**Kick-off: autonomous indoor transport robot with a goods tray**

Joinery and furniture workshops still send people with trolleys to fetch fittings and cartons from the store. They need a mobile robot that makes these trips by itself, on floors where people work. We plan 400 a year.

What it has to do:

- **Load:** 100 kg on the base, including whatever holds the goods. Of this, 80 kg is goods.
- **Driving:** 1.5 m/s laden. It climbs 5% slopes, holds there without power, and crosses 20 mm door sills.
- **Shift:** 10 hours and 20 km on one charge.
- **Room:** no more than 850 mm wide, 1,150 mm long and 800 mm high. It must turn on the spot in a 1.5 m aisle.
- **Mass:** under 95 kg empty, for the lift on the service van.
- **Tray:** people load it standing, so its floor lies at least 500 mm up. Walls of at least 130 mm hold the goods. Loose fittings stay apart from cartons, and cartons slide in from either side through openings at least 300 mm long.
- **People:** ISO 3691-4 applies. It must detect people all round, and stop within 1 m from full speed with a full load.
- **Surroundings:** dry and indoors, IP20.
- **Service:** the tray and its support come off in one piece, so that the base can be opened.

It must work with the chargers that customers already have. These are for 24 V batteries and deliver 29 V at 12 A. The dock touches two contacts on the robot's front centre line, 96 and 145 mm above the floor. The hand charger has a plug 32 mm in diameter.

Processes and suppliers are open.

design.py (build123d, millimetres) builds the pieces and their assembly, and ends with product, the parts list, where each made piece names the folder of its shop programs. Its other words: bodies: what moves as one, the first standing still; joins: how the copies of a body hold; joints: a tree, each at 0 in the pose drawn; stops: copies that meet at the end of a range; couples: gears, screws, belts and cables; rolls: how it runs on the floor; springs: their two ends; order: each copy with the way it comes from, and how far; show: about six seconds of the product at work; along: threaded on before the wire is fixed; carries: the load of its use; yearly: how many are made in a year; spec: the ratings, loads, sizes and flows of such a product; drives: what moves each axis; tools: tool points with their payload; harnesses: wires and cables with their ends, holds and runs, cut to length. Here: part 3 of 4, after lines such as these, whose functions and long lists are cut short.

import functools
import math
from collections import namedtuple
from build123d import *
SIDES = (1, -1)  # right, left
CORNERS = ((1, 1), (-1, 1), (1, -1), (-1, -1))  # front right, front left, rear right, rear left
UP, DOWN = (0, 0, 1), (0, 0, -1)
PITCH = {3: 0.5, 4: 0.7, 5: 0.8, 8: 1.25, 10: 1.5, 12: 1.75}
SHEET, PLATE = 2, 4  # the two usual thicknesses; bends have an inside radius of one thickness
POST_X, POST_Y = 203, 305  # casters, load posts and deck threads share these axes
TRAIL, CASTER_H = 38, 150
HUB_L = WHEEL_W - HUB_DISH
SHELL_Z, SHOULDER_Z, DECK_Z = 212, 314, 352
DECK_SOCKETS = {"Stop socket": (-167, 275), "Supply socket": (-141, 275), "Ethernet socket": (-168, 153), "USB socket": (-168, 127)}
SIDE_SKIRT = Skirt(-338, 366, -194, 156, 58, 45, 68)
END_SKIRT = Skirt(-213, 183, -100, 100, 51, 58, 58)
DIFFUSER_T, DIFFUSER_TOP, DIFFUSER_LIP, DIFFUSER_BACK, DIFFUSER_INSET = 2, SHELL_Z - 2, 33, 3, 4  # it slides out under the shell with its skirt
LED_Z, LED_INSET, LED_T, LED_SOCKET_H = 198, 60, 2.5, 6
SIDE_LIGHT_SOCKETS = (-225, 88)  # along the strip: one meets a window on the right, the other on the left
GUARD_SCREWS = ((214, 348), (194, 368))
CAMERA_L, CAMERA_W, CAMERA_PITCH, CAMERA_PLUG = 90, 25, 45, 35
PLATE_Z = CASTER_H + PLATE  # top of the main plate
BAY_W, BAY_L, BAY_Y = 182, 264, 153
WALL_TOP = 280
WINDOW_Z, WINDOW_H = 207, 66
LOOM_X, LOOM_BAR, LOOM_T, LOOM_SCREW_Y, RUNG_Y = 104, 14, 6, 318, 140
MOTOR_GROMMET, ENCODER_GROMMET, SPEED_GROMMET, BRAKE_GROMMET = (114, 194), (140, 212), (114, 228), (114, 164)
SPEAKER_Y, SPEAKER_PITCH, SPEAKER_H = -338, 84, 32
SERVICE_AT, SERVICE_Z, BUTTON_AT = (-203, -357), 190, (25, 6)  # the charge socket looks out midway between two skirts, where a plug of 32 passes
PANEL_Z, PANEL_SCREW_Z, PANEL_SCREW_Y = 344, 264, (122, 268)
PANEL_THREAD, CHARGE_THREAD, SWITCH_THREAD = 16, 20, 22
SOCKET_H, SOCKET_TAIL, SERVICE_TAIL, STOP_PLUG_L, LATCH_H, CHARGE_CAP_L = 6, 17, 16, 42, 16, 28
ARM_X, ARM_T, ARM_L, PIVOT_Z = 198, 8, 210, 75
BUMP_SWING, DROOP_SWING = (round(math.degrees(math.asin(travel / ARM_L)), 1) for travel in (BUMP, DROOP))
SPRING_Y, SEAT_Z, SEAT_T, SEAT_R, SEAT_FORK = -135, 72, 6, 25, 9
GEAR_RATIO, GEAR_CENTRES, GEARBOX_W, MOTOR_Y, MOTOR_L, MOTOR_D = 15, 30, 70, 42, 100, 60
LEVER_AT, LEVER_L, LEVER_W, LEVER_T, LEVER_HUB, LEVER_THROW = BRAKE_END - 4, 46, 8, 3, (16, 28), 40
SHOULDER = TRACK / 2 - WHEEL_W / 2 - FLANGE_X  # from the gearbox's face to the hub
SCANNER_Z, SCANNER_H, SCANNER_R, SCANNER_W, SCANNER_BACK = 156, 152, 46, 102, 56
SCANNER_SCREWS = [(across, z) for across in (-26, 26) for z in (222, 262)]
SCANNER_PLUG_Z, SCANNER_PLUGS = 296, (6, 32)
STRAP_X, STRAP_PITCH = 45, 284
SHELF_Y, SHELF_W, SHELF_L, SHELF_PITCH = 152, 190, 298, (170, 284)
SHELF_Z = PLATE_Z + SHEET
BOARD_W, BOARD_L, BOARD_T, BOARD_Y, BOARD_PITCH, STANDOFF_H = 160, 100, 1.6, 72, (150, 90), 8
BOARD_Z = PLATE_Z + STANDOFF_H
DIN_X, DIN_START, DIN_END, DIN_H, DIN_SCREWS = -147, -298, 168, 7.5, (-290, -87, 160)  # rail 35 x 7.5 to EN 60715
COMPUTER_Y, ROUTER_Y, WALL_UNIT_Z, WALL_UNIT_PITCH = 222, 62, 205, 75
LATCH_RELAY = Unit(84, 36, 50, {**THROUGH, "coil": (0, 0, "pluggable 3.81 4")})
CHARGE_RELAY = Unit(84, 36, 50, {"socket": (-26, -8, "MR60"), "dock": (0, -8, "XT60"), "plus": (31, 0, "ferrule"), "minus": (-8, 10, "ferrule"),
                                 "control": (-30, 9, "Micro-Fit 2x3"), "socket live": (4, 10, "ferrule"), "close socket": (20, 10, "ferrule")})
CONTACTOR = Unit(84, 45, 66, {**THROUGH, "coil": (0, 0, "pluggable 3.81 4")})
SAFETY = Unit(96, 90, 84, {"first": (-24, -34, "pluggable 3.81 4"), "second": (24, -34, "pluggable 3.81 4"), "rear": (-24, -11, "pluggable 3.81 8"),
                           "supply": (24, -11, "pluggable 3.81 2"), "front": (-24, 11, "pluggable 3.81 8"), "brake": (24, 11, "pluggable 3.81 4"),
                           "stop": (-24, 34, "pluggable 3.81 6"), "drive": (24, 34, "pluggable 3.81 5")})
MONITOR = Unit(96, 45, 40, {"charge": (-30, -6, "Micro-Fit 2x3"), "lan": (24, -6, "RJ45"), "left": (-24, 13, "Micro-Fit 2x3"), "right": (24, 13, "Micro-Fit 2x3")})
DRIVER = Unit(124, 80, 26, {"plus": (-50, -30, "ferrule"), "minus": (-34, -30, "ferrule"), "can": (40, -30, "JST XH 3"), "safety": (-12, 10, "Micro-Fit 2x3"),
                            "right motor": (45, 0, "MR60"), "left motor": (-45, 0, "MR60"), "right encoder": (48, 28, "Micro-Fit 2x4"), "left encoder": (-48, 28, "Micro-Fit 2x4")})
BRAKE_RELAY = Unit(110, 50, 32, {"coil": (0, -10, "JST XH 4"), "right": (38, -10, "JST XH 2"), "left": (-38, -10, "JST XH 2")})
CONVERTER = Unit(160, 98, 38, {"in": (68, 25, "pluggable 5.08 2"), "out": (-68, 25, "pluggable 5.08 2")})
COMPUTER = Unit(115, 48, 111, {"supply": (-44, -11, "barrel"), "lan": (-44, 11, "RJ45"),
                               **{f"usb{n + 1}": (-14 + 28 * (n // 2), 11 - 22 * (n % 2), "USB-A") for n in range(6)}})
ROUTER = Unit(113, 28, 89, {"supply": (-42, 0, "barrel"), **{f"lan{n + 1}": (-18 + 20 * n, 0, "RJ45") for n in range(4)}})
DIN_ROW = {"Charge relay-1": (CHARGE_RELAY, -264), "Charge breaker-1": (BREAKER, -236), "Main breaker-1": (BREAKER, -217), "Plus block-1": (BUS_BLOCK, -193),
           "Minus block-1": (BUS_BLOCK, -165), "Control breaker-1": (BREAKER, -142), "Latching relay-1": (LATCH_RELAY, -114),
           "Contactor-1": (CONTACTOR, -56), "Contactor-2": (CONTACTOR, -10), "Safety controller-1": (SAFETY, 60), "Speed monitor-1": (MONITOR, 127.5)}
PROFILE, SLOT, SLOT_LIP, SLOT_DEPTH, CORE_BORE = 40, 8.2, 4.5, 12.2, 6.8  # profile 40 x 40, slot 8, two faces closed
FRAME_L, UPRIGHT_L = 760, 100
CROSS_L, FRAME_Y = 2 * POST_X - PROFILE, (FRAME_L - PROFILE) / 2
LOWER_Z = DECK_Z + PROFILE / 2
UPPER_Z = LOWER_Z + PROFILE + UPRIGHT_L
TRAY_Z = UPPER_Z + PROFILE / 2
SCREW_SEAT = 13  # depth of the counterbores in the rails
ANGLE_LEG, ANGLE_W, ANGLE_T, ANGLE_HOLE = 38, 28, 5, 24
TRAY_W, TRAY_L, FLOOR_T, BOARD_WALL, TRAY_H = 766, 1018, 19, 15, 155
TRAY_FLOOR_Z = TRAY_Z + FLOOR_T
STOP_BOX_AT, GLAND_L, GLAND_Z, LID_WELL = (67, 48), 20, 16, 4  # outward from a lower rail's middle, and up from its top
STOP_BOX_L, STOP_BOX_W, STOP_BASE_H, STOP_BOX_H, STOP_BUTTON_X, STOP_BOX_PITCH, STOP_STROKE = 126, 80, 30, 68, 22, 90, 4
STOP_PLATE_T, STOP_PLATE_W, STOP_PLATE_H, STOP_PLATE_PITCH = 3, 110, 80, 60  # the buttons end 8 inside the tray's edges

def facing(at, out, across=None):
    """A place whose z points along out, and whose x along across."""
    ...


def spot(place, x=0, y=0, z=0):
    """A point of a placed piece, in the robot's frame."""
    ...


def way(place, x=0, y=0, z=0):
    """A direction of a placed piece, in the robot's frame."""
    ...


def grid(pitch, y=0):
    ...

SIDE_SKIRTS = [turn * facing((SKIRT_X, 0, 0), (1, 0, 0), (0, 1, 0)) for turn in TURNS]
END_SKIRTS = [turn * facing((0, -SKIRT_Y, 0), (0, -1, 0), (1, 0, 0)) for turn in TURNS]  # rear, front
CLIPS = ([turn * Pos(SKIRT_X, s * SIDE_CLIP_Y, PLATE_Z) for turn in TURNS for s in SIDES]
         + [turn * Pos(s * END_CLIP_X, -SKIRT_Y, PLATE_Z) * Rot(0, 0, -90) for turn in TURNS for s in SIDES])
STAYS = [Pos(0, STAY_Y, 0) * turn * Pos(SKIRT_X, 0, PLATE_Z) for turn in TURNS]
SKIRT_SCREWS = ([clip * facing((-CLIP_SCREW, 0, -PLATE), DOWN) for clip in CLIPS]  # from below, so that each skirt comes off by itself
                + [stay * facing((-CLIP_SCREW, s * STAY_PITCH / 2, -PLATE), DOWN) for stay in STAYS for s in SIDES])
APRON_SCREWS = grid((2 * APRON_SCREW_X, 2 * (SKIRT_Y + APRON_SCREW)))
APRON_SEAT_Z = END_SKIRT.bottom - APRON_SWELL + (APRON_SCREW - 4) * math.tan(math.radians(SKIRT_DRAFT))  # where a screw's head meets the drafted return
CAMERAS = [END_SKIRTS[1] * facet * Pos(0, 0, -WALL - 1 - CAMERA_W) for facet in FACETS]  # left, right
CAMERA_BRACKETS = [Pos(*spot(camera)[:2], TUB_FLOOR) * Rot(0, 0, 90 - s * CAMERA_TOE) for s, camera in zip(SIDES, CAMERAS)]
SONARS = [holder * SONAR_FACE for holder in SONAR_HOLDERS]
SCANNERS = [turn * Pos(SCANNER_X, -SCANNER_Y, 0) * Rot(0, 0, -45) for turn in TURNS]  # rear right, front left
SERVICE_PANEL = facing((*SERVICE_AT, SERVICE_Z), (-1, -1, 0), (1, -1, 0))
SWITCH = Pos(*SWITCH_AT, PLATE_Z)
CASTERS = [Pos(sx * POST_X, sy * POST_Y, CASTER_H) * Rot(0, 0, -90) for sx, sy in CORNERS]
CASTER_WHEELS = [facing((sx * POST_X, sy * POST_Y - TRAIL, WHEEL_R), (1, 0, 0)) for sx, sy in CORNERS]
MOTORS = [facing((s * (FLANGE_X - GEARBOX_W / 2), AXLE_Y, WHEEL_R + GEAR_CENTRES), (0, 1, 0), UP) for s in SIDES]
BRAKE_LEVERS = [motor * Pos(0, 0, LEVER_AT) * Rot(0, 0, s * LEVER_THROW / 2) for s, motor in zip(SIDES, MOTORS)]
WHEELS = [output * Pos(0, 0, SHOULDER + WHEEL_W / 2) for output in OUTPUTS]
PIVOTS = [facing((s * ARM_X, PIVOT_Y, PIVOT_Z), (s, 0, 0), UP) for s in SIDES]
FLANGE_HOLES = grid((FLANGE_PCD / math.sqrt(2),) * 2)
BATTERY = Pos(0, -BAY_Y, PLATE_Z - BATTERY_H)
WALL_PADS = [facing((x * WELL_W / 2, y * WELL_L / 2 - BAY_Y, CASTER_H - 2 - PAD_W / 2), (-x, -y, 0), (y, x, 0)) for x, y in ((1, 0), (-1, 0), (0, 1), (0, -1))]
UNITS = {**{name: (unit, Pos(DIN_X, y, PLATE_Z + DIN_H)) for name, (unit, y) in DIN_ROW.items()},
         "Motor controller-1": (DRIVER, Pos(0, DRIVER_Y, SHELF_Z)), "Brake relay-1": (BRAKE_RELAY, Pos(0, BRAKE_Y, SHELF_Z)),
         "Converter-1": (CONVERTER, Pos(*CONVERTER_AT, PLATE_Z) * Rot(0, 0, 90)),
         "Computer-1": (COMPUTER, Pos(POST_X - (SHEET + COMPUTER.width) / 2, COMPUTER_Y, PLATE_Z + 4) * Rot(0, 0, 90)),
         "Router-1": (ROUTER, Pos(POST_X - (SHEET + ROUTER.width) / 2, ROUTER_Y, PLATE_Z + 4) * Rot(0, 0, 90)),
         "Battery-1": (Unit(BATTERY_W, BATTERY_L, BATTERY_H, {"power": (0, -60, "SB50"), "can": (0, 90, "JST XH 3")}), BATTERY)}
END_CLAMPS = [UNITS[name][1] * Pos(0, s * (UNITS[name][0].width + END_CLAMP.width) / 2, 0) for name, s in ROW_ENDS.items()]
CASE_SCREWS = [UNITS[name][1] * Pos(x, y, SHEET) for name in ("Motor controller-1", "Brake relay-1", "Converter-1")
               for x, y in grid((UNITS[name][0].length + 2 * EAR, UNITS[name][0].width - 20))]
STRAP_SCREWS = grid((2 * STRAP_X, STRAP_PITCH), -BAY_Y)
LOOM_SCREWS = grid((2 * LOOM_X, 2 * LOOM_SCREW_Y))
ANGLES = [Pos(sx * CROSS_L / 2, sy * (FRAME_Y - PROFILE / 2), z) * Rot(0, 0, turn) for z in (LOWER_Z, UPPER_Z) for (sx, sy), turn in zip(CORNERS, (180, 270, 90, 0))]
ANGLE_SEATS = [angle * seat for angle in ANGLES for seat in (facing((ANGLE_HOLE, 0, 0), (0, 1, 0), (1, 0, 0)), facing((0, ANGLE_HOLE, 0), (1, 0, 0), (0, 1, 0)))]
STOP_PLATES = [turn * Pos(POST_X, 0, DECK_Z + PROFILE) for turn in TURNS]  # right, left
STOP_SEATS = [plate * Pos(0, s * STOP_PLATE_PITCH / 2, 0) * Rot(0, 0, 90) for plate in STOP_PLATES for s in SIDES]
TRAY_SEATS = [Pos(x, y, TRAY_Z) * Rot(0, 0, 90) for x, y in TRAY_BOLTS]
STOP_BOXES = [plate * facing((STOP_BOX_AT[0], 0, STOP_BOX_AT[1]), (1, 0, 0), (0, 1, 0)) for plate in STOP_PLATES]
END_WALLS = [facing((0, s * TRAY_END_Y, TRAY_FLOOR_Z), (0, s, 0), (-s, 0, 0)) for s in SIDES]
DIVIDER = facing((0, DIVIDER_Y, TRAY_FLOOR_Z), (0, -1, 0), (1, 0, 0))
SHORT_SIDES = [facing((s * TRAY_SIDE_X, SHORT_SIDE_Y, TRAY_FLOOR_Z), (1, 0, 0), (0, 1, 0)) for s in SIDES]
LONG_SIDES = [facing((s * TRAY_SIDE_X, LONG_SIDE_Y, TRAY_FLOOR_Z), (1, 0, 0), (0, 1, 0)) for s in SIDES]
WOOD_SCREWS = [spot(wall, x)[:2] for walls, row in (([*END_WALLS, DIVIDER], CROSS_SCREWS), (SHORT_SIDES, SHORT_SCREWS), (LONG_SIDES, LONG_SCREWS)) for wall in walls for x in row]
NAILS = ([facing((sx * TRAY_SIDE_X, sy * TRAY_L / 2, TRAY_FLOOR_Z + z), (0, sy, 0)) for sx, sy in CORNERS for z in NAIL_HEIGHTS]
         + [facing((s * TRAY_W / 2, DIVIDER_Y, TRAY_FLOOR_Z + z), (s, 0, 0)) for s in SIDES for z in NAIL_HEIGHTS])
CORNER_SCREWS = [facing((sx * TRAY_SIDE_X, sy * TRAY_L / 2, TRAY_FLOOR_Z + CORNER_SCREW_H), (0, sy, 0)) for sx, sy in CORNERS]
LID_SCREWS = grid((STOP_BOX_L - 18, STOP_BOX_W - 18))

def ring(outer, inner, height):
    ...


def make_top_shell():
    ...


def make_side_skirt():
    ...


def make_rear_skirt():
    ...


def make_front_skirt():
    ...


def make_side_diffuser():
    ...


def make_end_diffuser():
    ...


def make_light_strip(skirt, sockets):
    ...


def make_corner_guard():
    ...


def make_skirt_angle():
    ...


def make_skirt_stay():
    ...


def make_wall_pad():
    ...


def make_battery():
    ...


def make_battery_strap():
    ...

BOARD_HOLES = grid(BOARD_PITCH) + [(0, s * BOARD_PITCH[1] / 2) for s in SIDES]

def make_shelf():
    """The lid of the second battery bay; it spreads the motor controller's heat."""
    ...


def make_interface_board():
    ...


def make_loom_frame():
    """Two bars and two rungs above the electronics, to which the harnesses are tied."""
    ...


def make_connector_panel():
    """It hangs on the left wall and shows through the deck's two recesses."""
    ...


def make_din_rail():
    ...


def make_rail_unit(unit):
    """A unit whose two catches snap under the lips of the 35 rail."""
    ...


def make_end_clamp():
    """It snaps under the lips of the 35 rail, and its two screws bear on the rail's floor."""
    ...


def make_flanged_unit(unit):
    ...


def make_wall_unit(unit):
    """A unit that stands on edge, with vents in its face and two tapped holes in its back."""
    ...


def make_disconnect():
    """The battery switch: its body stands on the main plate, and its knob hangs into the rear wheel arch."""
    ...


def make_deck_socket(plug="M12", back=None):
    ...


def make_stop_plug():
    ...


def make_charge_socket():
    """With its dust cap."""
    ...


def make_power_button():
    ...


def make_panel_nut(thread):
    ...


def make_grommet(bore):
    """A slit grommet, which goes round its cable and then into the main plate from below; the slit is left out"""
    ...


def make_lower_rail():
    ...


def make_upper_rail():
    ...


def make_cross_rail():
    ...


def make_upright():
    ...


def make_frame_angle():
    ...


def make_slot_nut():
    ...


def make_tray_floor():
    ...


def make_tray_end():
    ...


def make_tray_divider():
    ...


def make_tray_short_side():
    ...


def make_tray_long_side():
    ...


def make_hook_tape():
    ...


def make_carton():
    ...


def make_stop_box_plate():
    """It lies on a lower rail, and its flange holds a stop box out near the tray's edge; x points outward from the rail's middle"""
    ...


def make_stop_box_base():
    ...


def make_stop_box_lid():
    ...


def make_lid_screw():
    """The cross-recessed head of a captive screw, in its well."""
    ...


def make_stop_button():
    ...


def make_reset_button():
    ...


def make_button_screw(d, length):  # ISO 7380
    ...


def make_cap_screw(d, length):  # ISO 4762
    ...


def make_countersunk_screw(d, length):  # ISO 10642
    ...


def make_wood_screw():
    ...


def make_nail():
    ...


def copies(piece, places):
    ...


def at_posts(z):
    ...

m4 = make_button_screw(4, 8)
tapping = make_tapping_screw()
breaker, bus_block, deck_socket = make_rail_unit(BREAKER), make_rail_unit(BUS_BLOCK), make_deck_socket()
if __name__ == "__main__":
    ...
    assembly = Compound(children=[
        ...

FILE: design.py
        *copies(make_wall_pad(), WALL_PADS),  # Wall pad
        BATTERY * make_battery(),  # Battery-1
        *copies(make_battery_strap(), [Pos(s * STRAP_X, -BAY_Y, PLATE_Z) for s in SIDES]),  # Battery strap
        *copies(m4, [Pos(x, y, PLATE_Z + SHEET) for x, y in STRAP_SCREWS]),  # Strap screw
        SWITCH * make_disconnect(),  # Disconnect-1
        SWITCH * Pos(0, 0, -PLATE - 3) * make_panel_nut(SWITCH_THREAD),  # Disconnect nut-1
        SERVICE_PANEL * make_charge_socket(),  # Charge socket-1
        SERVICE_PANEL * Pos(0, 0, -PLATE - 3) * make_panel_nut(CHARGE_THREAD),  # Charge socket nut-1
        SERVICE_PANEL * Pos(*BUTTON_AT, 0) * make_power_button(),  # Power button-1
        Pos(DIN_X, 0, PLATE_Z) * make_din_rail(),  # DIN rail-1
        *copies(m4, [Pos(DIN_X, y, PLATE_Z + 1) for y in DIN_SCREWS]),  # Rail screw
        UNITS["Charge relay-1"][1] * make_rail_unit(CHARGE_RELAY),  # Charge relay-1
        UNITS["Charge breaker-1"][1] * breaker,  # Charge breaker-1
        UNITS["Main breaker-1"][1] * breaker,  # Main breaker-1
        UNITS["Control breaker-1"][1] * breaker,  # Control breaker-1
        UNITS["Plus block-1"][1] * bus_block,  # Plus block-1
        UNITS["Minus block-1"][1] * bus_block,  # Minus block-1
        UNITS["Latching relay-1"][1] * make_rail_unit(LATCH_RELAY),  # Latching relay-1
        *copies(make_rail_unit(CONTACTOR), [UNITS[f"Contactor-{n}"][1] for n in (1, 2)]),  # Contactor
        UNITS["Safety controller-1"][1] * make_rail_unit(SAFETY),  # Safety controller-1
        UNITS["Speed monitor-1"][1] * make_rail_unit(MONITOR),  # Speed monitor-1
        *copies(make_end_clamp(), END_CLAMPS),  # End clamp
        Pos(0, 0, PLATE_Z) * make_shelf(),  # Shelf-1
        *copies(m4, [Pos(x, y, SHELF_Z) for x, y in grid(SHELF_PITCH, SHELF_Y)]),  # Shelf screw
        *copies(ring(4.2, 3, STANDOFF_H), [Pos(x, y + BOARD_Y, PLATE_Z) for x, y in BOARD_HOLES]),  # Standoff
        Pos(0, BOARD_Y, BOARD_Z) * make_interface_board(),  # Interface board-1
        *copies(make_button_screw(3, 6), [Pos(x, y + BOARD_Y, BOARD_Z + BOARD_T) for x, y in BOARD_HOLES]),  # Board screw
        UNITS["Motor controller-1"][1] * make_flanged_unit(DRIVER),  # Motor controller-1
        UNITS["Brake relay-1"][1] * make_flanged_unit(BRAKE_RELAY),  # Brake relay-1
        UNITS["Converter-1"][1] * make_flanged_unit(CONVERTER),  # Converter-1
        *copies(m4, CASE_SCREWS),  # Case screw
        UNITS["Computer-1"][1] * make_wall_unit(COMPUTER),  # Computer-1
        UNITS["Router-1"][1] * make_wall_unit(ROUTER),  # Router-1
        *copies(m4, [facing((POST_X + SHEET / 2, y + s * WALL_UNIT_PITCH / 2, WALL_UNIT_Z), (1, 0, 0)) for y in (COMPUTER_Y, ROUTER_Y) for s in SIDES]),  # Wall screw
        Pos(0, 0, PANEL_Z - SHEET) * make_connector_panel(),  # Connector panel-1
        *copies(m4, [facing((-POST_X - SHEET / 2, y, PANEL_SCREW_Z), (-1, 0, 0)) for y in PANEL_SCREW_Y]),  # Wall screw
        Pos(*DECK_SOCKETS["Stop socket"], PANEL_Z) * deck_socket,  # Stop socket-1
        Pos(*DECK_SOCKETS["Supply socket"], PANEL_Z) * deck_socket,  # Supply socket-1
        Pos(*DECK_SOCKETS["Ethernet socket"], PANEL_Z) * make_deck_socket(back="RJ45"),  # Ethernet socket-1
        Pos(*DECK_SOCKETS["USB socket"], PANEL_Z) * make_deck_socket("USB-A", "USB-C"),  # USB socket-1
        *copies(make_panel_nut(PANEL_THREAD), [Pos(x, y, PANEL_Z - SHEET - 3) for x, y in DECK_SOCKETS.values()] + [SERVICE_PANEL * Pos(*BUTTON_AT, -PLATE - 3)]),  # Panel nut
        *copies(make_grommet(8.5), [Pos(s * MOTOR_GROMMET[0], MOTOR_GROMMET[1], CASTER_H) for s in SIDES]),  # Motor grommet
        *copies(make_grommet(5), [Pos(s * x, y, CASTER_H) for x, y in (ENCODER_GROMMET, SPEED_GROMMET, BRAKE_GROMMET) for s in SIDES]),  # Encoder grommet
        Pos(0, 0, WALL_TOP) * make_loom_frame(),  # Loom frame-1
        *copies(make_button_screw(4, 12), [Pos(x, y, WALL_TOP + LOOM_T) for x, y in LOOM_SCREWS]),  # Loom screw

        make_top_shell(),  # Top shell-1
        *copies(make_side_skirt(), SIDE_SKIRTS),  # Side skirt
        END_SKIRTS[0] * make_rear_skirt(),  # Rear skirt-1
        END_SKIRTS[1] * make_front_skirt(),  # Front skirt-1
        *copies(make_side_diffuser(), SIDE_SKIRTS),  # Side diffuser
        *copies(make_end_diffuser(), END_SKIRTS),  # End diffuser

        *copies(make_light_strip(SIDE_SKIRT, SIDE_LIGHT_SOCKETS), SIDE_SKIRTS),  # Side light
        *copies(make_light_strip(END_SKIRT, [0]), END_SKIRTS),  # End light
        *copies(make_skirt_angle(), CLIPS),  # Skirt angle
        *copies(make_skirt_stay(), STAYS),  # Skirt stay
        *copies(m4, SKIRT_SCREWS),  # Skirt screw
        *copies(make_button_screw(4, 10), [facing((x, y, APRON_SEAT_Z), DOWN) for x, y in APRON_SCREWS]),  # Apron screw
        make_corner_guard(),  # Corner guard-1
        *copies(tapping, [facing((x, y, CASTER_H), DOWN) for x, y in GUARD_SCREWS]),  # Guard screw

        *copies(make_lower_rail(), [facing((s * POST_X, 0, LOWER_Z), (0, s, 0), (-s, 0, 0)) for s in SIDES]),  # Lower rail
        *copies(make_upper_rail(), [facing((s * POST_X, 0, UPPER_Z), (0, s, 0), (-s, 0, 0)) for s in SIDES]),  # Upper rail
        *copies(make_cross_rail(), [facing((0, s * FRAME_Y, z), (-s, 0, 0), (0, -s, 0)) for z in (LOWER_Z, UPPER_Z) for s in SIDES]),  # Cross rail
        *copies(make_upright(), [angle * Pos(-PROFILE / 2, -PROFILE / 2, (PROFILE + UPRIGHT_L) / 2) for angle in ANGLES[:4]]),  # Upright
        *copies(make_cap_screw(8, 45), [facing((sx * POST_X, sy * FRAME_Y, z), out) for z, out in ((DECK_Z + SCREW_SEAT, DOWN), (TRAY_Z - SCREW_SEAT, UP)) for sx, sy in CORNERS]),  # Upright screw
        *copies(make_cap_screw(10, 50), at_posts(DECK_Z + PROFILE - SCREW_SEAT)),  # Deck screw
        *copies(make_frame_angle(), ANGLES),  # Frame angle
        *copies(make_slot_nut(), [seat * Pos(0, 0, -SLOT_LIP) for seat in ANGLE_SEATS + TRAY_SEATS + STOP_SEATS]),  # Slot nut
        *copies(make_button_screw(8, 16), [seat * Pos(0, 0, ANGLE_T) for seat in ANGLE_SEATS]),  # Angle screw
        Pos(0, 0, TRAY_Z) * make_tray_floor(),  # Tray floor-1
        *copies(make_tray_end(), END_WALLS),  # Tray end
        DIVIDER * make_tray_divider(),  # Tray divider-1
        *copies(make_tray_short_side(), SHORT_SIDES),  # Tray short side
        *copies(make_tray_long_side(), LONG_SIDES),  # Tray long side
        *copies(make_wood_screw(), [facing((x, y, TRAY_Z), DOWN) for x, y in WOOD_SCREWS]),  # Wood screw
        *copies(make_nail(), NAILS),  # Nail
        *copies(make_wood_screw(), CORNER_SCREWS),  # Corner screw
        *copies(make_countersunk_screw(8, 30), [seat * Pos(0, 0, FLOOR_T) for seat in TRAY_SEATS]),  # Tray screw
        facing((-278, -TRAY_L / 2, TRAY_FLOOR_Z + 63), (0, -1, 0), (1, 0, 0)) * make_hook_tape(),  # Hook tape-1
        Pos(270, -25, TRAY_FLOOR_Z) * make_carton(),  # Carton-1
        *copies(make_stop_box_plate(), STOP_PLATES),  # Stop box plate
        *copies(make_button_screw(8, 14), [seat * Pos(0, 0, STOP_PLATE_T) for seat in STOP_SEATS]),  # Plate screw
        *copies(make_stop_box_base(), STOP_BOXES),  # Stop box base
        *copies(make_stop_box_lid(), STOP_BOXES),  # Stop box lid
        *copies(make_lid_screw(), [box * Pos(x, y, STOP_BOX_H - LID_WELL) for box in STOP_BOXES for x, y in LID_SCREWS]),  # Lid screw
        *copies(ring(28, 22.4, 7.5), [box * Pos(-STOP_BUTTON_X, 0, STOP_BOX_H) for box in STOP_BOXES]),  # Stop collar
        *copies(make_stop_button(), [box * Pos(-STOP_BUTTON_X, 0, STOP_BOX_H) for box in STOP_BOXES]),  # Stop button
        *copies(make_reset_button(), [box * Pos(STOP_BUTTON_X, 0, STOP_BOX_H) for box in STOP_BOXES]),  # Reset button
        *copies(make_countersunk_screw(3, 10), [box * facing((s * STOP_BOX_PITCH / 2, 0, -STOP_PLATE_T), DOWN) for box in STOP_BOXES for s in SIDES]),  # Box screw
        Pos(*DECK_SOCKETS["Stop socket"], PANEL_Z + SOCKET_H) * make_stop_plug(),  # Stop plug-1
    ])


# ---------------------------------------------------------------- the product

def named(piece, *numbers):
    return [f"{piece}-{n}" for n in numbers]


def series(piece, first, last):
    return named(piece, *range(first, last + 1))


def made(material, finish, *pieces):
    return {piece: {"folder": piece.lower().replace(" ", "_"), "material": material, "finish": finish} for piece in pieces}


def standard(size, *pieces):
    return {piece: {"bought": size} for piece in pieces}


def bought(name, material, finish, grams, *threads, **more):
    return {"bought": name, "material": material, "finish": finish, "grams": grams, **({"threads": list(threads)} if threads else {}), **more}


def thread(d, start, end, male=False, pitch=None):
    return {"male": male, "d": d, "pitch": pitch or PITCH[d], "from": list(start), "to": list(end)}


def put(pieces, origin, travel=60):
    return {"put": [pieces] if isinstance(pieces, str) else pieces, "from": list(origin), "travel": travel}


def group(name, first, *steps):
    return {"group": name, "steps": [{"put": [first] if isinstance(first, str) else first}, *steps]}


GEARMOTOR = ("brushless gear motor 24 V 250 W 3500 rpm, worm gearbox 15:1, 8 N m, bearings 6003-2RS, spring-applied brake 0.5 N m "
             "with latching release lever, Hall sensors and encoder with two separate read heads")
CASTER = "swivel castor 125 x 32, stem M12 x 25, double ball race, grey tread, 100 kg"
SCANNER = "safety laser scanner 270 degrees, 24 V 8 W"
SAFETY_UNIT = "modular safety controller with speed monitor and Ethernet gateway, 24 V 6 W, for DIN rail"
STOP_STATION = "emergency stop station 126 x 80, 38 mm head, 2 NC, with reset button and two cable glands"
GEARBOXES = ("Right gearbox-1", "Left gearbox-1")
SIDE_NAMES = ("right", "left")
CORNER_NAMES = ("front right", "front left", "rear right", "rear left")
BLACK, GREY, WHITE = "#1c1d20 paint", "#6f7780 paint", "#e9ecee plastic"
FLANGE_THREADS = [thread(5, (x, y, 0), (x, y, -12)) for x, y in FLANGE_HOLES]
SOCKET_THREAD = thread(PANEL_THREAD, (0, 0, 0), (0, 0, -SOCKET_TAIL), True, 1.5)


def back_threads(unit):
    z = WALL_UNIT_Z - PLATE_Z - 4
    return [thread(4, (s * WALL_UNIT_PITCH / 2, -unit.width / 2, z), (s * WALL_UNIT_PITCH / 2, 8 - unit.width / 2, z)) for s in SIDES]


pieces = {
    **made("mild steel S235", GREY, "Main plate", "Tub", "Bulkhead", "Load post", "Post collar", "Side wall", "Cross wall", "Pivot lug", "Stop rod", "Service panel"),
    **made("mild steel S235", BLACK, "Swing arm", "Pivot boss", "Spring seat", "Scanner bracket", "Camera bracket", "Connector panel"),
    **made("mild steel S235", "zinc steel", "Skirt angle", "Skirt stay", "Battery strap", "Loom frame"),
    **made("steel C45", "zinc steel", "Pivot pin"),
    **made("spring steel", "blackened steel", "Spring"),
    **made("aluminium 6061-T6", "aluminium", "Wheel hub"),
    **made("aluminium 5052-H32", "aluminium", "Shelf", "Stop box plate"),
    **made("aluminium 6063-T6", "anodised aluminium", "Lower rail", "Upper rail", "Cross rail", "Upright"),
    **made("TPU", "#2a2c30 plastic", "Wheel tread", "Stop rubber"),
    **made("rubber", "black rubber", "Shell pad"),
    **made("foam", "black rubber", "Battery pad", "Wall pad"),
    **made("acetal (POM)", "black plastic", "Contact block"),
    **made("copper", "nickel", "Dock contact"),
    **made("brass C360", "nickel", "Contact post"),
    **made("PA12", "black plastic", "Corner guard"),
    **made("ABS", "black plastic", "Sonar holder"),
    **made("ABS", WHITE, "Top shell", "Side skirt", "Rear skirt", "Front skirt"),
    **made("acrylic", "#6ff0ff plastic", "Side diffuser", "End diffuser"),
    **made("plywood", "maple", "Tray floor", "Tray end", "Tray divider", "Tray short side", "Tray long side"),
    **made("FR4", "green", "Interface board"),

    "Right gearbox": bought(GEARMOTOR, "aluminium", "grey paint", 750, *FLANGE_THREADS),
    "Left gearbox": bought(GEARMOTOR, "aluminium", "grey paint", 750, *FLANGE_THREADS),
    "Output bearing": bought(GEARMOTOR, "steel", "steel", 39),
    "Output seal": bought(GEARMOTOR, "rubber NBR", "black rubber", 5),
    "Output shaft": bought(GEARMOTOR, "steel", "steel", 420, thread(5, (0, 0, SHOULDER + HUB_L - 1), (0, 0, SHOULDER + HUB_L - 17))),
    "Motor stator": bought(GEARMOTOR, "steel", "black paint", 1150),
    "Motor rotor": bought(GEARMOTOR, "steel", "steel", 500),
    "Brake": bought(GEARMOTOR, "steel", "zinc steel", 220),
    "Brake lever": bought(GEARMOTOR, "steel", "red paint", 20),
    "Encoder": bought(GEARMOTOR, "aluminium", "dark grey paint", 45),
    "Caster head": bought(CASTER, "zinc steel", "zinc steel", 150, thread(12, (0, 0, 0), (0, 0, 25), True)),
    "Caster fork": bought(CASTER, "zinc steel", "zinc steel", 330),
    "Caster wheel": bought(CASTER, "PA6", "#9aa0a6 plastic", 230),
    "Thread guard": bought(CASTER, "PA6", "#44484e plastic", 15),
    "Caster tyre": bought(CASTER, "rubber", "#4c5056 rubber", 160),
    "Key": bought("parallel key DIN6885 A 5 x 5 x 20, steel C45", "steel C45", "bright steel", 3.7),
    "Pivot bush": bought("flanged plain bush 16 x 18 x 12, flange 24, plastic", "filled pa6 with solid lubricant", "dark grey plastic", 1.22),
    "Stop washer": bought("large or penny washer M8, 30 x 1.5, zinc steel", "mild steel", "zinc steel", 7.7),
    "Contact washer": bought("spring lock washer M5, DIN 127 B, 5.1 x 9.2 x 1.2", "spring steel", "zinc steel", 0.36),
    "Hub washer": bought("shaft end washer M5, 25 x 3, zinc steel", "mild steel", "zinc steel", 11),

    "Scanner": bought(SCANNER, "aluminium", "#e8c414 paint", 1050, *[thread(5, (-SCANNER_BACK, y, z), (8 - SCANNER_BACK, y, z)) for y, z in SCANNER_SCREWS]),
    "Scanner hood": bought(SCANNER, "PC", "#08090b plastic", 150),
    "Camera": bought("stereo depth camera 90 x 25 x 25, USB 5 V 2 W", "aluminium", "black paint", 72, *[thread(3, (s * CAMERA_PITCH / 2, 0, 0), (s * CAMERA_PITCH / 2, 0, 5)) for s in SIDES]),
    "Sonar": bought("ultrasonic range sensor, two transducers, potted, with JST PH socket, 5 V 0.1 W", "ABS", "#303236 plastic", 18),
    "Speaker": bought("cased loudspeaker 68 mm, 8 ohm 3 W, with lead", "ABS", "black plastic", 150, *[thread(4, (s * SPEAKER_PITCH / 2, 0, 0), (s * SPEAKER_PITCH / 2, 0, 8)) for s in SIDES]),
    "Side light": bought("RGB LED strip 24 V 6 W, 584 long, with two JST PH sockets", "PET", "white plastic", 25),
    "End light": bought("RGB LED strip 24 V 3 W, 276 long, with JST PH socket", "PET", "white plastic", 12),
    "Battery": bought("lithium NMC battery pack 24 V 40 Ah, with BMS protection, 80 A fuse and thermistor", "ABS", "#23324a plastic", 7500),
    "Disconnect": bought("battery disconnect switch 48 V 100 A", "PA6", "red plastic", 110, thread(SWITCH_THREAD, (0, 0, 0), (0, 0, -12), True, 1.5)),
    "Disconnect nut": bought("panel nut M22 x 1.5", "brass", "nickel", 6, thread(SWITCH_THREAD, (0, 0, 0), (0, 0, 3), pitch=1.5)),
    "Charge socket": bought("charging socket, 2 poles 20 A and a pilot pin, with dust cap and leads", "PA6", "#2a6fc0 plastic", 35, thread(CHARGE_THREAD, (0, 0, 0), (0, 0, -SERVICE_TAIL), True, 1.5)),
    "Charge socket nut": bought("panel nut M20 x 1.5", "brass", "nickel", 5, thread(CHARGE_THREAD, (0, 0, 0), (0, 0, 3), pitch=1.5)),
    "Power button": bought("piezo push button 16 mm, 1 NO, 24 V 1 A, with lead", "stainless steel", "steel", 18, SOCKET_THREAD),
    "Panel nut": bought("panel nut M16 x 1.5", "brass", "nickel", 2.8, thread(PANEL_THREAD, (0, 0, 0), (0, 0, 3), pitch=1.5)),
    "Stop socket": bought("circular connector M12 A, 8 pins, panel, front mount, 30 V, 2 A, with lead", "brass", "black plastic", 21, SOCKET_THREAD, thread(12, (0, 0, SOCKET_H), (0, 0, SOCKET_H - 9), pitch=1)),
    "Supply socket": bought("circular connector M12 A, 4 pins, panel, front mount, 60 V, 4 A, with lead", "brass", "black plastic", 21, SOCKET_THREAD),
    "Ethernet socket": bought("Ethernet feed-through M12 D to RJ45, panel M16", "brass", "nickel", 21, SOCKET_THREAD),
    "USB socket": bought("USB feed-through A to C, panel M16", "brass", "nickel", 21, SOCKET_THREAD),
    "Stop plug": bought("cable plug M12 A, 8 pins, straight", "TPU", "black plastic", 20, thread(12, (0, 0, 0), (0, 0, -9), True, 1)),
    "DIN rail": bought("top-hat rail 35 x 7.5 to EN 60715, 466 long", "zinc steel", "zinc steel", 160),
    "End clamp": bought("screw end clamp 46 x 8.5, for DIN rail", "PA6", "light grey plastic", 10),
    "Charge relay": bought("relay module 24 V 20 A, 2 NO, each behind an ideal diode and with an input voltage signal, for DIN rail", "PA6", "#4f7d4a plastic", 140),
    "Charge breaker": bought("circuit breaker (automatic fuse) 48 V DC 16 A, for DIN rail", "PA6", "light grey plastic", 120),
    "Main breaker": bought("circuit breaker (automatic fuse) 48 V DC 40 A, curve C, for DIN rail", "PA6", "light grey plastic", 120),
    "Control breaker": bought("circuit breaker (automatic fuse) 48 V DC 8 A, for DIN rail", "PA6", "light grey plastic", 120),
    "Plus block": bought("distribution terminal block 4 x 16 mm2, 76 A, red, for DIN rail", "PA6", "red plastic", 90),
    "Minus block": bought("distribution terminal block 4 x 16 mm2, 76 A, blue, for DIN rail", "PA6", "blue plastic", 90),
    "Latching relay": bought("latching relay 24 V 16 A, with fused set and reset inputs, for DIN rail", "PA6", "#d8842a plastic", 110),
    "Contactor": bought("contactor 80 A DC, coil 24 V 3 W with economiser and suppressor, mirror contact, for DIN rail", "PA6", "#5c6670 plastic", 420),
    "Safety controller": bought(SAFETY_UNIT, "PC", "#e8c414 plastic", 620),
    "Speed monitor": bought(SAFETY_UNIT, "PC", "#e8c414 plastic", 160),
    "Motor controller": bought("brushless motor controller, two channels of 30 A, 24 V, CAN, quick stop, two-channel safe torque off, logic supply input with precharge", "aluminium", "black anodised aluminium", 420),
    "Brake relay": bought("brake relay module 24 V 2 A, force-guided, with economiser, coil current monitor and feedback contact", "PA6", "#35507a plastic", 190),
    "Converter": bought("DC-DC converter with transient protection and common minus, 18 to 36 V in, 24 V 6.3 A out", "aluminium", "aluminium", 650),
    "Computer": bought("compact computer 115 x 111 x 48, 24 V 30 W", "aluminium", "dark grey paint", 700, *back_threads(COMPUTER)),
    "Router": bought("dual-band wireless router 24 V 6 W", "ABS", "white plastic", 220, *back_threads(ROUTER)),
    "Motor grommet": bought("slit rubber grommet for a 22 mm hole, 22 x 8.5, 4 mm panel", "rubber", "black rubber", 3.6),
    "Encoder grommet": bought("slit rubber grommet for a 22 mm hole, 22 x 5, 4 mm panel", "rubber", "black rubber", 3.9),

    "Frame angle": bought("die-cast angle 38 x 38 x 28 for profile with slot 8", "aluminium", "aluminium", 35),
    "Slot nut": bought("T-slot nut for profile, slot 8, M8, drop-in with ball, steel", "mild steel", "zinc steel", 12.6, thread(8, (0, 0, 1.2), (0, 0, -6.4))),
    "Nail": bought("nail 1.6 x 30, lost head 2.4, steel", "mild steel wire", "bright steel", 0.47),
    "Hook tape": bought("self-adhesive hook tape 25 x 102", "fabric", "black fabric", 2),
    "Carton": bought("carton of fittings 110 x 70 x 46", "card", "white", 250, prop=True),
    "Stop box base": bought(STOP_STATION, "PC", "#1c1d20 plastic", 140, *[thread(3, (s * STOP_BOX_PITCH / 2, 0, 0), (s * STOP_BOX_PITCH / 2, 0, 8)) for s in SIDES]),
    "Stop box lid": bought(STOP_STATION, "PC", "#e6cf12 plastic", 80),
    "Lid screw": bought(STOP_STATION, "steel", "zinc steel", 0.5),
    "Stop collar": bought(STOP_STATION, "PC", "#1c1d20 plastic", 2),
    "Stop button": bought(STOP_STATION, "PC", "red plastic", 45),
    "Reset button": bought(STOP_STATION, "PC", "dark grey plastic", 20),

    **standard("ISO7380 M3x6", "Camera screw", "Board screw"),
    **standard("ISO7380 M4x8", "Tub screw", "Strap screw", "Rail screw", "Shelf screw", "Case screw", "Wall screw", "Skirt screw"),
    **standard("ISO7380 M4x10", "Apron screw"), **standard("ISO2338 4x8", "Foot dowel"), **standard("ISO4026 M5x8", "Jack screw"),
    **standard("ISO7380 M4x12", "Loom screw"), **standard("CLINCH M4", "Clinch nut"),
    **standard("ISO7380 M5x10", "Scanner screw", "Foot screw"), **standard("ISO7380 M5x16", "Hub screw", "Gearbox screw"),
    **standard("ISO7380 M8x14", "Plate screw"), **standard("ISO7380 M8x16", "Stop screw", "Angle screw"),
    **standard("ISO4762 M5x50", "Contact screw"),
    **standard("ISO4762 M8x45", "Upright screw"), **standard("ISO4762 M10x50", "Deck screw"), **standard("ISO4762 M10x70", "Pivot bolt"),
    **standard("ISO10642 M3x10", "Box screw"), **standard("ISO10642 M8x30", "Tray screw"),
    **standard("TAPPING 3.5x13", "Block screw", "Sonar screw", "Guard screw"), **standard("WOOD 3.5x40", "Wood screw"),
    "Corner screw": {"bought": "WOOD 3.5x40", "finish": "blackened steel"},
    **standard("ISO7089 M10", "Pivot washer"), **standard("ISO7040 M10", "Pivot nut"), **standard("STANDOFF M3x8", "Standoff"),
}

# Bodies and joints
bodies = {"chassis": ["Main plate-1"], "right stop button": ["Stop button-1"], "left stop button": ["Stop button-2"]}
joints = [{"name": f"{side} stop", "type": "slide", "on": "chassis", "moves": f"{side} stop button", "at": spot(box, -STOP_BUTTON_X, 0, STOP_BOX_H),
           "axis": way(box, z=-1), "range": [0, STOP_STROKE]} for side, box in zip(SIDE_NAMES, STOP_BOXES)]
stops, springs, couples, drives, rolling = [], [], [], [], []
for n, (s, side, gearbox) in enumerate(zip(SIDES, SIDE_NAMES, GEARBOXES), 1):
    arm, wheel, rotor, suspension, release = (f"{side} {name}" for name in ("arm", "wheel", "rotor", "suspension", "brake release"))
    bodies[arm] = [gearbox, *(f"{piece}-{n}" for piece in ("Swing arm", "Pivot boss", "Spring seat", "Output seal", "Motor stator", "Brake", "Encoder")),
                   *(f"{piece}-{k}" for piece in ("Pivot bush", "Stop rubber", "Output bearing") for k in (n, n + 2)), *series("Gearbox screw", 4 * n - 3, 4 * n)]
    bodies[wheel] = [f"{piece}-{n}" for piece in ("Output shaft", "Key", "Wheel hub", "Wheel tread", "Hub washer", "Hub screw")]
    bodies[rotor] = [f"Motor rotor-{n}"]
    bodies[release] = [f"Brake lever-{n}"]
    brake = [f"Brake lever-{n}", f"Brake-{n}"]
    joints += [{"name": suspension, "type": "hinge", "on": "chassis", "moves": arm, "at": spot(PIVOTS[n - 1]), "axis": [-1, 0, 0], "range": [-DROOP_SWING, BUMP_SWING]},
               {"name": wheel, "type": "hinge", "on": arm, "moves": wheel, "at": spot(WHEELS[n - 1]), "axis": [-1, 0, 0]},
               {"name": rotor, "type": "hinge", "on": arm, "moves": rotor, "at": spot(MOTORS[n - 1], z=MOTOR_Y), "axis": [0, 1, 0]},
               {"name": release, "type": "hinge", "on": arm, "moves": release, "at": spot(BRAKE_LEVERS[n - 1]), "axis": [0, -s, 0], "range": [0, LEVER_THROW], "holds_by": brake}]
    stops += [{"joint": suspension, "at": BUMP_SWING, "between": [f"Stop rubber-{n}", f"Stop rod-{n}"]},
              {"joint": suspension, "at": -DROOP_SWING, "between": [f"Stop rubber-{n + 2}", f"Stop washer-{n}"]},
              *({"joint": release, "at": end, "between": brake} for end in (0, LEVER_THROW))]
    springs.append({"copy": f"Spring-{n}", "from": ["chassis", [s * ARM_X, SPRING_Y, CASTER_H]], "to": [arm, [s * ARM_X, SPRING_Y, SEAT_Z]]})
    couples.append({"follows": rotor, "drive": wheel, "ratio": GEAR_RATIO, "between": [f"Motor rotor-{n}", f"Output shaft-{n}"], "unit": True})
    # 0.68 N m x 15 x 0.78 in the worm. The brake holds 0.5 x 15 = 7.5 N m without power; 165 kg on a slope of 5% ask 2.5
    drives.append({"joint": wheel, "by": [f"Motor stator-{n}", f"Motor rotor-{n}"], "rated": 8, "peak": 19, "speed": 1375, "brake": True})
    rolling.append([wheel, f"Wheel tread-{n}"])
for n, corner in enumerate(CORNER_NAMES, 1):
    fork, wheel = f"{corner} fork", f"{corner} caster"
    bodies[fork] = [f"Caster fork-{n}"]
    bodies[wheel] = [f"Caster wheel-{n}", f"Caster tyre-{n}", *named("Thread guard", 2 * n - 1, 2 * n)]
    joints += [{"name": f"{corner} swivel", "type": "hinge", "on": "chassis", "moves": fork, "at": spot(CASTERS[n - 1]), "axis": UP},
               {"name": wheel, "type": "hinge", "on": fork, "moves": wheel, "at": spot(CASTER_WHEELS[n - 1]), "axis": [-1, 0, 0]}]
    rolling.append([wheel, f"Caster tyre-{n}"])

# Each skirt with its diffuser, its light strip, and the brackets that are bonded into it
SKIRT_SETS = [("Side skirt-1", "Side diffuser-1", "Side light-1", ["Skirt angle-1", "Skirt angle-2", "Skirt stay-1"]),
              ("Side skirt-2", "Side diffuser-2", "Side light-2", ["Skirt angle-3", "Skirt angle-4", "Skirt stay-2"]),
              ("Rear skirt-1", "End diffuser-1", "End light-1", ["Skirt angle-5", "Skirt angle-6"]),
              ("Front skirt-1", "End diffuser-2", "End light-2", ["Skirt angle-7", "Skirt angle-8"])]
TRAY_WALLS = ["Tray divider-1", *named("Tray long side", 1, 2), *named("Tray short side", 1, 2), *named("Tray end", 1, 2)]
CLINCHED = {"Shelf-1": series("Clinch nut", 1, 8), "Tub-1": series("Clinch nut", 19, 22),
            **{piece: named("Clinch nut", 9 + 2 * k, 10 + 2 * k) for k, piece in enumerate([*named("Cross wall", 1, 2), *named("Camera bracket", 1, 2), "Connector panel-1"])}}

# The caster stems and all machine screws without a lock washer or lock nut go in with medium threadlocker; they stand as plain threads
# The screws in the end skirts, the loudspeaker, the router and the stop boxes take a dry nylon patch instead, which leaves ABS and PC sound
joins = [
    # MIG stitch and fillet welds
    *([piece, "Main plate-1", "weld"] for piece in ["Tub-1", "Service panel-1", *series("Load post", 1, 4), *series("Pivot lug", 1, 4),
                                                    *named("Stop rod", 1, 2), *named("Side wall", 1, 2), *named("Cross wall", 1, 2)]),
    *([f"Bulkhead-{n}", "Tub-1", "weld"] for n in (1, 2, 3)),
    *([piece, f"Load post-{n}", "weld"] for n in range(1, 5) for piece in (f"Post collar-{n}", f"Side wall-{2 - n % 2}", f"Cross wall-{(n + 1) // 2}")),
    *([f"{piece}-{n}", f"Swing arm-{n}", "weld"] for n in (1, 2) for piece in ("Pivot boss", "Spring seat")),
    *([f"Pivot bush-{n}", f"Pivot boss-{2 - n % 2}", "press"] for n in range(1, 5)),
    *([f"Stop rubber-{n}", f"Spring seat-{2 - n % 2}", "glue"] for n in range(1, 5)),
    *([f"Wheel tread-{n}", f"Wheel hub-{n}", "overmould"] for n in (1, 2)),
    *([f"Shell pad-{n}", f"Post collar-{n}", "glue"] for n in range(1, 5)),
    *([f"Sonar-{n}", f"Sonar holder-{n}", "glue"] for n in range(1, 5)),
    *([standoff, "Shelf-1", "press"] for standoff in series("Standoff", 1, len(BOARD_HOLES))),
    *([unit, "DIN rail-1", "snap"] for unit in [*DIN_ROW, *series("End clamp", 1, len(END_CLAMPS))]),
    *([piece, skirt, "glue"] for skirt, strip, light, brackets in SKIRT_SETS for piece in (strip, *brackets)),
    *([light, strip, "glue"] for skirt, strip, light, brackets in SKIRT_SETS),
    *([wall, "Tray floor-1", "glue"] for wall in TRAY_WALLS),
    *([pad, "Tub-1", "glue"] for pad in series("Battery pad", 1, 4)),
    *([f"Wall pad-{n}", wall, "glue"] for n, wall in enumerate(2 * ["Tub-1"] + named("Bulkhead", 2, 3), 1)),
    *([f"Foot dowel-{n}", f"Scanner bracket-{(n + 1) // 2}", "press"] for n in range(1, 5)),
    *([nut, piece, "press"] for piece, nuts in CLINCHED.items() for nut in nuts),
    ["Hook tape-1", "Tray end-2", "glue"], ["Carton-1", "Tray floor-1", "rests"],
]


def drive_steps(n):
    """A drive unit is built aside, and goes in from below onto its spring."""
    s, side = SIDES[n - 1], SIDE_NAMES[n - 1]
    outside, inside = (s, 0, 0), (-s, 0, 0)
    gearmotor = [GEARBOXES[n - 1], *named("Output bearing", n, n + 2), *(f"{piece}-{n}" for piece in ("Output seal", "Output shaft", "Motor stator", "Motor rotor", "Brake", "Brake lever", "Encoder"))]
    return [group(f"{side} wheel", f"Wheel hub-{n}", put(f"Wheel tread-{n}", outside)),
            group(f"{side} drive", f"Swing arm-{n}", put(f"Pivot boss-{n}", outside), put(f"Spring seat-{n}", UP),
                  put(f"Pivot bush-{n}", outside), put(f"Pivot bush-{n + 2}", inside), put(f"Pivot pin-{n}", outside), put(f"Stop rubber-{n}", UP), put(f"Stop rubber-{n + 2}", DOWN),
                  put(gearmotor, inside, 80), put(series("Gearbox screw", 4 * n - 3, 4 * n), outside), put(f"Key-{n}", UP),
                  put(f"@{side} wheel", outside), put(f"Hub washer-{n}", outside), put(f"Hub screw-{n}", outside)),
            put(f"Spring-{n}", DOWN, 120), put(f"@{side} drive", DOWN, 110), put(f"Pivot washer-{n + 2}", outside), put(f"Pivot bolt-{n}", outside, 90),
            {"put": [f"Pivot washer-{n}"], "path": [[-20 * s, 0, 0], [0, 0, -80]]}, {"put": [f"Pivot nut-{n}"], "path": [[-20 * s, 0, 0], [0, 0, -80]]},
            put(f"Stop washer-{n}", DOWN), put(f"Stop screw-{n}", DOWN)]


def frame_steps(level, rail, spare_nuts):
    """One level of the frame: nuts slide into the rails' ends, and four angles join the rails."""
    first = 8 * level + 1
    nuts = [(f"Slot nut-{n}", ANGLE_SEATS[n - 1]) for n in range(first, first + 8)]
    steps = []
    for k, s in enumerate(SIDES, 1):
        along = [(name, seat) for name, seat in spare_nuts + nuts if s * seat.position.X > CROSS_L / 2 - 1]
        across = [(name, seat) for name, seat in nuts if s * seat.position.Y > FRAME_Y - PROFILE / 2 - 1]
        steps += [group(f"{rail.lower()} {k}", f"{rail}-{k}", *(put(name, (0, math.copysign(1, seat.position.Y), 0), FRAME_L / 2) for name, seat in along)),
                  group(f"cross rail {2 * level + k}", f"Cross rail-{2 * level + k}", *(put(name, (math.copysign(1, seat.position.X), 0, 0)) for name, seat in across))]
    joined = [put(f"@cross rail {2 * level + 1}", UP), put(f"@cross rail {2 * level + 2}", UP), put(f"@{rail.lower()} 2", UP),
              put(series("Frame angle", 4 * level + 1, 4 * level + 4), UP), *(put(f"Angle screw-{n}", way(ANGLE_SEATS[n - 1], z=1), 40) for n in range(first, first + 8))]
    uprights = [] if level else [put(series("Upright", 1, 4), UP), put(series("Upright screw", 1, 4), DOWN)]
    return steps + [group(f"{rail.lower()}s", f"@{rail.lower()} 1", *joined, *uprights), put(f"@{rail.lower()}s", UP, 160)]


order = [
    {"put": ["Main plate-1"]},
    put(series("Pivot lug", 1, 4) + named("Stop rod", 1, 2), DOWN),
    group("tub", "Tub-1", put(CLINCHED["Tub-1"], UP), put(series("Bulkhead", 1, 3), UP, 110)), put("@tub", DOWN, 110),
    put(series("Load post", 1, 4) + ["Service panel-1"], UP), put(named("Side wall", 1, 2), UP, 210),
    *(step for n in (1, 2) for step in (group(f"cross wall {n}", f"Cross wall-{n}", put(CLINCHED[f"Cross wall-{n}"], DOWN, 140)), put(f"@cross wall {n}", UP, 210))),
    put(series("Post collar", 1, 4), UP),
    put(series("Shell pad", 1, 4), UP),
    put("Disconnect-1", UP, 230), put("Disconnect nut-1", DOWN, 110),
    put(["Charge socket-1", "Power button-1"], way(SERVICE_PANEL, z=1)),
    *({"put": [nut], "path": [way(SERVICE_PANEL, z=-15), [0, 0, 60], [0, -90, 0]]} for nut in ("Panel nut-5", "Charge socket nut-1")),
    *drive_steps(1), *drive_steps(2),
    *(put([f"Caster head-{n}", f"Caster fork-{n}", *bodies[f"{corner} caster"]], DOWN, 160) for n, corner in enumerate(CORNER_NAMES, 1)),
    *(step for n, (sx, sy) in enumerate(CORNERS, 1) for step in (
        group(f"sonar {n}", f"Sonar holder-{n}", put(f"Sonar-{n}", way(SONARS[n - 1], z=1))), put(f"@sonar {n}", (0, sy, 0)),
        {"put": named("Sonar screw", 2 * n - 1, 2 * n), "path": [[-30 * sx, 0, 0], [0, 60 * sy, 0]]})),
    put("Speaker-1", (0, -1, 0), 110), put(named("Tub screw", 5, 6), DOWN),
    put("DIN rail-1", UP, 210), put(series("Rail screw", 1, 3), UP, 210), put(list(DIN_ROW), UP, 210), put(series("End clamp", 1, len(END_CLAMPS)), UP, 210),
    group("shelf", "Shelf-1", put(series("Standoff", 1, 6) + CLINCHED["Shelf-1"], DOWN), put(["Interface board-1", "Motor controller-1", "Brake relay-1"], UP),
          put(series("Board screw", 1, 6) + series("Case screw", 1, 8), UP)),
    put("@shelf", UP, 210), put("Converter-1", UP, 210), put(series("Shelf screw", 1, 4) + series("Case screw", 9, 12), UP, 210),
    put(["Computer-1", "Router-1"], UP, 210), put(series("Wall screw", 1, 4), (1, 0, 0)),
    group("connector panel", "Connector panel-1", put(CLINCHED["Connector panel-1"], (1, 0, 0), 90),
          *(step for n, socket in enumerate(DECK_SOCKETS, 1) for step in (put(f"{socket}-1", UP), put(f"Panel nut-{n}", DOWN, 100)))),
    put("@connector panel", UP, 110), put(named("Wall screw", 5, 6), (-1, 0, 0)),
    *(step for n in (1, 2) for step in (
        group(f"scanner {n}", f"Scanner bracket-{n}", put(named("Foot dowel", 2 * n - 1, 2 * n), DOWN), put(named("Jack screw", 2 * n - 1, 2 * n), UP, 130),
              put([f"Scanner-{n}", f"Scanner hood-{n}"], way(SCANNERS[n - 1], x=1)), put(series("Scanner screw", 4 * n - 3, 4 * n), way(SCANNERS[n - 1], x=-1))),
        {"put": [f"@scanner {n}"], "path": [[0, 0, 6], way(SCANNERS[n - 1], x=190)]}, put(series("Foot screw", 3 * n - 2, 3 * n), UP, 210))),
    put(series("Battery pad", 1, 4), UP, 300), *({"put": [f"Wall pad-{n}"], "path": [way(pad, z=15), [0, 0, 220]]} for n, pad in enumerate(WALL_PADS, 1)),
    put("Battery-1", UP, 300), put(named("Battery strap", 1, 2), UP, 210), put(series("Strap screw", 1, 4), UP, 210),
    put("Loom frame-1", UP, 80), put(series("Loom screw", 1, 4), UP, 80),
    put(named("Motor grommet", 1, 2) + series("Encoder grommet", 1, 6), DOWN, 130),
    # The contact screws are drawn tight on their ring terminals just before the block goes in
    group("contacts", "Contact block-1", put(named("Dock contact", 1, 2), (0, 1, 0)),
          *(put(named(piece, 1, 2), (0, -1, 0)) for piece in ("Contact post", "Contact washer", "Contact screw"))),
    put("@contacts", (0, 1, 0)), put(named("Block screw", 1, 2), DOWN),
    *(step for n in (1, 2) for step in (
        group(f"camera {n}", f"Camera bracket-{n}", {"put": CLINCHED[f"Camera bracket-{n}"], "path": [[0, 0, 10], way(CAMERA_BRACKETS[n - 1], x=-30)]},
              put(f"Camera-{n}", way(CAMERAS[n - 1], z=1)), put(named("Camera screw", 2 * n - 1, 2 * n), way(CAMERAS[n - 1], z=-1))),
        {"put": [f"@camera {n}"], "path": [[0, 0, 3], [0, 70, 0]]}, put(named("Tub screw", 2 * n - 1, 2 * n), DOWN))),
    put("Corner guard-1", UP, 210), put(named("Guard screw", 1, 2), DOWN, 160),
    put("Top shell-1", UP, 160), put("Stop plug-1", UP),
    *(step for (skirt, strip, light, brackets), place in zip(SKIRT_SETS, SIDE_SKIRTS + END_SKIRTS) for step in (
        group(skirt.lower(), skirt, put(brackets, way(place, z=-1)), put(strip, UP), put(light, way(place, z=-1))), put(f"@{skirt.lower()}", way(place, z=1), 90))),
    put(series("Skirt screw", 1, len(SKIRT_SCREWS)), DOWN, 160), put(series("Apron screw", 1, 4), DOWN, 70),
    *frame_steps(0, "Lower rail", list(zip(series("Slot nut", 21, 24), STOP_SEATS))), put(series("Deck screw", 1, 4), UP, 180),
    *(step for n in (1, 2) for step in (
        group(f"stop box {n}", f"Stop box plate-{n}",
              put([f"Stop box base-{n}", f"Stop box lid-{n}", *series("Lid screw", 4 * n - 3, 4 * n), f"Stop collar-{n}", f"Stop button-{n}", f"Reset button-{n}"], way(STOP_BOXES[n - 1], z=1)),
              put(named("Box screw", 2 * n - 1, 2 * n), way(STOP_BOXES[n - 1], z=-1))),
        put(f"@stop box {n}", UP, 160), put(named("Plate screw", 2 * n - 1, 2 * n), UP, 140))),
    *frame_steps(1, "Upper rail", list(zip(series("Slot nut", 17, 20), TRAY_SEATS))), put(series("Upright screw", 5, 8), UP),
    group("tray", "Tray floor-1", *(put(wall, UP, 180) for wall in TRAY_WALLS), put(series("Wood screw", 1, len(WOOD_SCREWS)), DOWN),
          *(put(named("Nail", n, n + 1), way(NAILS[n], z=1)) for n in range(1, len(NAILS), 2)),
          *(put(f"Corner screw-{n}", way(screw, z=1)) for n, screw in enumerate(CORNER_SCREWS, 1)), put("Hook tape-1", (0, -1, 0))),
    put("@tray", UP), put(series("Tray screw", 1, 4), UP, 200), put("Carton-1", UP, 200),
]


# Rails
#   BAT   battery, 24 V 40 Ah, through the disconnect and the main breaker (40 A) to the plus block; GND returns to the minus block:
#         28.5 A without end, and 62 A for seconds, which the breaker passes for minutes and every other part without end
#   DRIVE plus block through both contactors (80 A) to the motor controller: 24 V, 24 A without end and 57 A for seconds
#   CTRL  plus block through the control breaker (8 A) and the latching relay to the converter: 24 V, 4.9 A; the converter's minus
#         is common to both sides, so that the latching relay and the CAN bus return through it
#   +24V  converter to the interface board: 24 V, 4.4 A of 6.3 with 0.5 A on the deck; the board's fuses feed computer (2 A), router (1 A), safety controller
#         with scanners, coils and brakes (2.5 A), deck socket (2 A) and lights (1.5 A), and it makes 5 V 1 A and 3.3 V for itself and the sonars
#   CHG   charge socket or dock contacts through the charge relay and the charge breaker (16 A) to the plus block: 29 V 12 A;
#         the relay's diodes keep the battery off the bare contacts and the socket
# Loads and sensors
#   motors: motor controller, by "Right motor", "Left motor" (12 A, 29 A for seconds)
#   brakes: brake relay, by "Right brake", "Left brake" (7 W each to open, 2 W to stay open); a pulled release lever shows as an open coil and bars driving
#   Hall sensors and first read heads: motor controller, by "Right encoder", "Left encoder"
#   second read heads: supply and differential signals at the speed monitor, by "Right speed", "Left speed"
#   quick stop, safe torque off, the drive's logic supply, brake relay and its feedback: safety controller, by "Safety loom"
#   contactor coils and mirror contacts: safety controller, by "First coil", "Second coil"
#   charge relay, dock side: safety controller, by "Charge control"; it opens before the wheels may turn
#   charge relay, socket side: the charger's own voltage closes it, by "Socket link", so that a flat or switched-off robot charges;
#   the socket's pilot pin bars driving on the lead
#   safety controller's state: computer, by Ethernet in "Right speed"
#   stop buttons, in series, and reset buttons: safety controller, two channels, by "Stop link", "Stop cable" and "Deck loom"
#   scanners: supply and safe outputs at the safety controller, data at the computer, by "Deck loom" (front) and "Rear scanner"
#   cameras: computer, by "Deck loom" (left) and "Right camera"
#   sonars, lights and loudspeaker: interface board, by "Front loom", "Rear loom" and "Left loom"
#   power button: sets the latching relay, which the interface board resets, by "Left loom"; two diodes on the board clamp its coils
# A stop, by button or scanner (category 1)
#   The motors brake at 1.7 m/s2 with 8 A each, inside the laden wheels' grip: 0.66 m from 1.5 m/s. At rest, after 1 s, or as soon as the
#   speed monitor sees the ramp missed, torque goes off, both contactors open and the brakes close; on loss of power they close at once.
#   On reset the logic supply precharges the DC link before the contactors close.
# A charge, 960 Wh
#   Mean draw: computer 15 W, scanners 12, cameras 3, router 3, safety 4, coils and brakes 8, lights 6, board and drive logic 3; with the
#   converter's loss 60 W, or 600 Wh in 10 hours. The 20 km of such a shift take 260 Wh laden (32 N, through worm and motor at 0.68).

ALONG, ACROSS = (0, 1, 0), (1, 0, 0)
HEAVY_RED, HEAVY_BLACK = "10 mm2 red flex", "10 mm2 black flex"
CORE_COLOURS = ("white", "brown", "green", "yellow", "grey", "pink", "blue", "red")  # DIN 47100
PHASES = (("U", "yellow"), ("V", "green"), ("W", "blue"))
LIGHT_NETS = ("24V_LIGHT", "RED", "GREEN", "BLUE")
STOP_NETS = ("TEST1", "STOP1", "TEST2", "STOP2", "RESET_FEED", "RESET")
STOP_LINK_NETS = ("LINK1", "STOP1", "LINK2", "STOP2", "RESET_FEED", "RESET")  # each channel runs through the left button and then the right
CAN_PAIR = [["CAN_H", "a.1", "b.1", "AWG24 yellow", 0.05], ["CAN_L", "a.2", "b.2", "AWG24 green", 0.05]]

STOP_LINK = ((263, -140, 79), (206, -163, 60), (150, -168, 36), (90, -170, 12), (0, -170, 6),  # over the lower rails, and down to the deck between them
             (-90, -170, 12), (-150, -168, 36), (-206, -163, 60), (-263, -140, 79))
LABEL = {"keyed": "a printed sleeve with the socket's name"}


def port(unit, name, **more):
    case, place = UNITS[unit]
    x, y, plug = case.ports[name]
    return {"on": unit, "by": plug, "at": spot(place, x, y, case.height), "out": UP, "row": way(place, x=1), **LABEL, **more}


def header(reference):
    return {"board": "Interface board-1", "ref": reference, **LABEL}


def lead(copy, place, at, out, by="lead"):
    return {"on": copy, "by": by, "at": spot(place, *at), "out": way(place, *out)}


def sonar_plug(n):
    return {**lead(f"Sonar-{n}", SONARS[n - 1], (0, 0, 0), DOWN, "JST PH 4"), "row": UP, **LABEL}


def camera_plug(n):
    return {**lead(f"Camera-{n}", CAMERAS[n - 1], (CAMERA_PLUG, 0, 0), DOWN, "USB-C"), "row": way(CAMERAS[n - 1], y=1), "after": f"@camera {n}"}


def light_plug(copy, skirt, along):
    return {**lead(copy, skirt, (along, LED_Z, -DIFFUSER_BACK - LED_T - LED_SOCKET_H), DOWN, "JST PH 4"), "row": way(skirt, x=1), **LABEL}


def deck_lead(socket):
    plug = {"Ethernet socket": "RJ45", "USB socket": "USB-C"}.get(socket, "lead")
    return lead(f"{socket}-1", Pos(*DECK_SOCKETS[socket], PANEL_Z), (0, 0, -SOCKET_TAIL), DOWN, plug)


def scanner_ends(n):
    return {name: lead(f"Scanner-{n}", SCANNERS[n - 1], (-SCANNER_BACK, -y, SCANNER_PLUG_Z), (-1, 0, 0), plug)
            for name, y, plug in zip(("scanner", "scan data"), SCANNER_PLUGS, ("M12 8", "M8 4"))}


def under(x, y, bundle, along=ALONG):
    """A tie that hangs a bundle of that diameter under the loom frame."""
    return {"tie": "Loom frame-1", "at": [x, y, WALL_TOP - bundle / 2], "along": along}


def over(x, y, bundle, along=ALONG):
    return {"tie": "Loom frame-1", "at": [x, y, WALL_TOP + LOOM_T + bundle / 2], "along": along}


def mullion(side):
    """A tie round the bar between two windows of the front wall."""
    return {"tie": "Cross wall-1", "at": [side * 63, POST_Y + 3, WINDOW_Z], "along": UP}


def cable(kind, start, end, nets, amps=0.1):
    return {"kind": kind, "from": start, "to": end, "cores": [[net, str(pin), str(pin), CORE_COLOURS[pin - 1], amps] for pin, net in enumerate(nets, 1)]}


def usb(start, end):
    return {"kind": "USB cable", "d": 3.5, "from": start, "to": end, "amps": 0.5}


def patch(start, end):
    return {"kind": "Cat6", "d": 3.8, "from": start, "to": end}


def sonar_cable(n):
    return cable("4x0.14 cable", f"J{13 + n}", f"sonar {n}", ("+5V", f"TRIG{n}", f"ECHO{n}", "GND"))


def scanner_cable(end):
    return cable("8x0.14 screened cable", "scanner", end, [f"{end.upper()}_{net}" for net in ("WARN", "24V", "FIELD_A", "FIELD_B", "OSSD1", "OSSD2", "0V", "EARTH")], 0.35)


def pair(net, start, end, size, amps):
    return [[net, f"{start}.1", f"{end}.1", f"{size} red", amps], ["GND", f"{start}.2", f"{end}.2", f"{size} black", amps]]


def jumper(name, start, end, route, cover=None, after="Loom screw-1", **conductors):
    """A harness of one run, from end a to end b."""
    via = ["a", *route, "b"]
    return {"name": name, "after": after, "ends": {"a": start, "b": end}, "runs": [{"via": via, "cover": cover} if cover else via], **conductors}
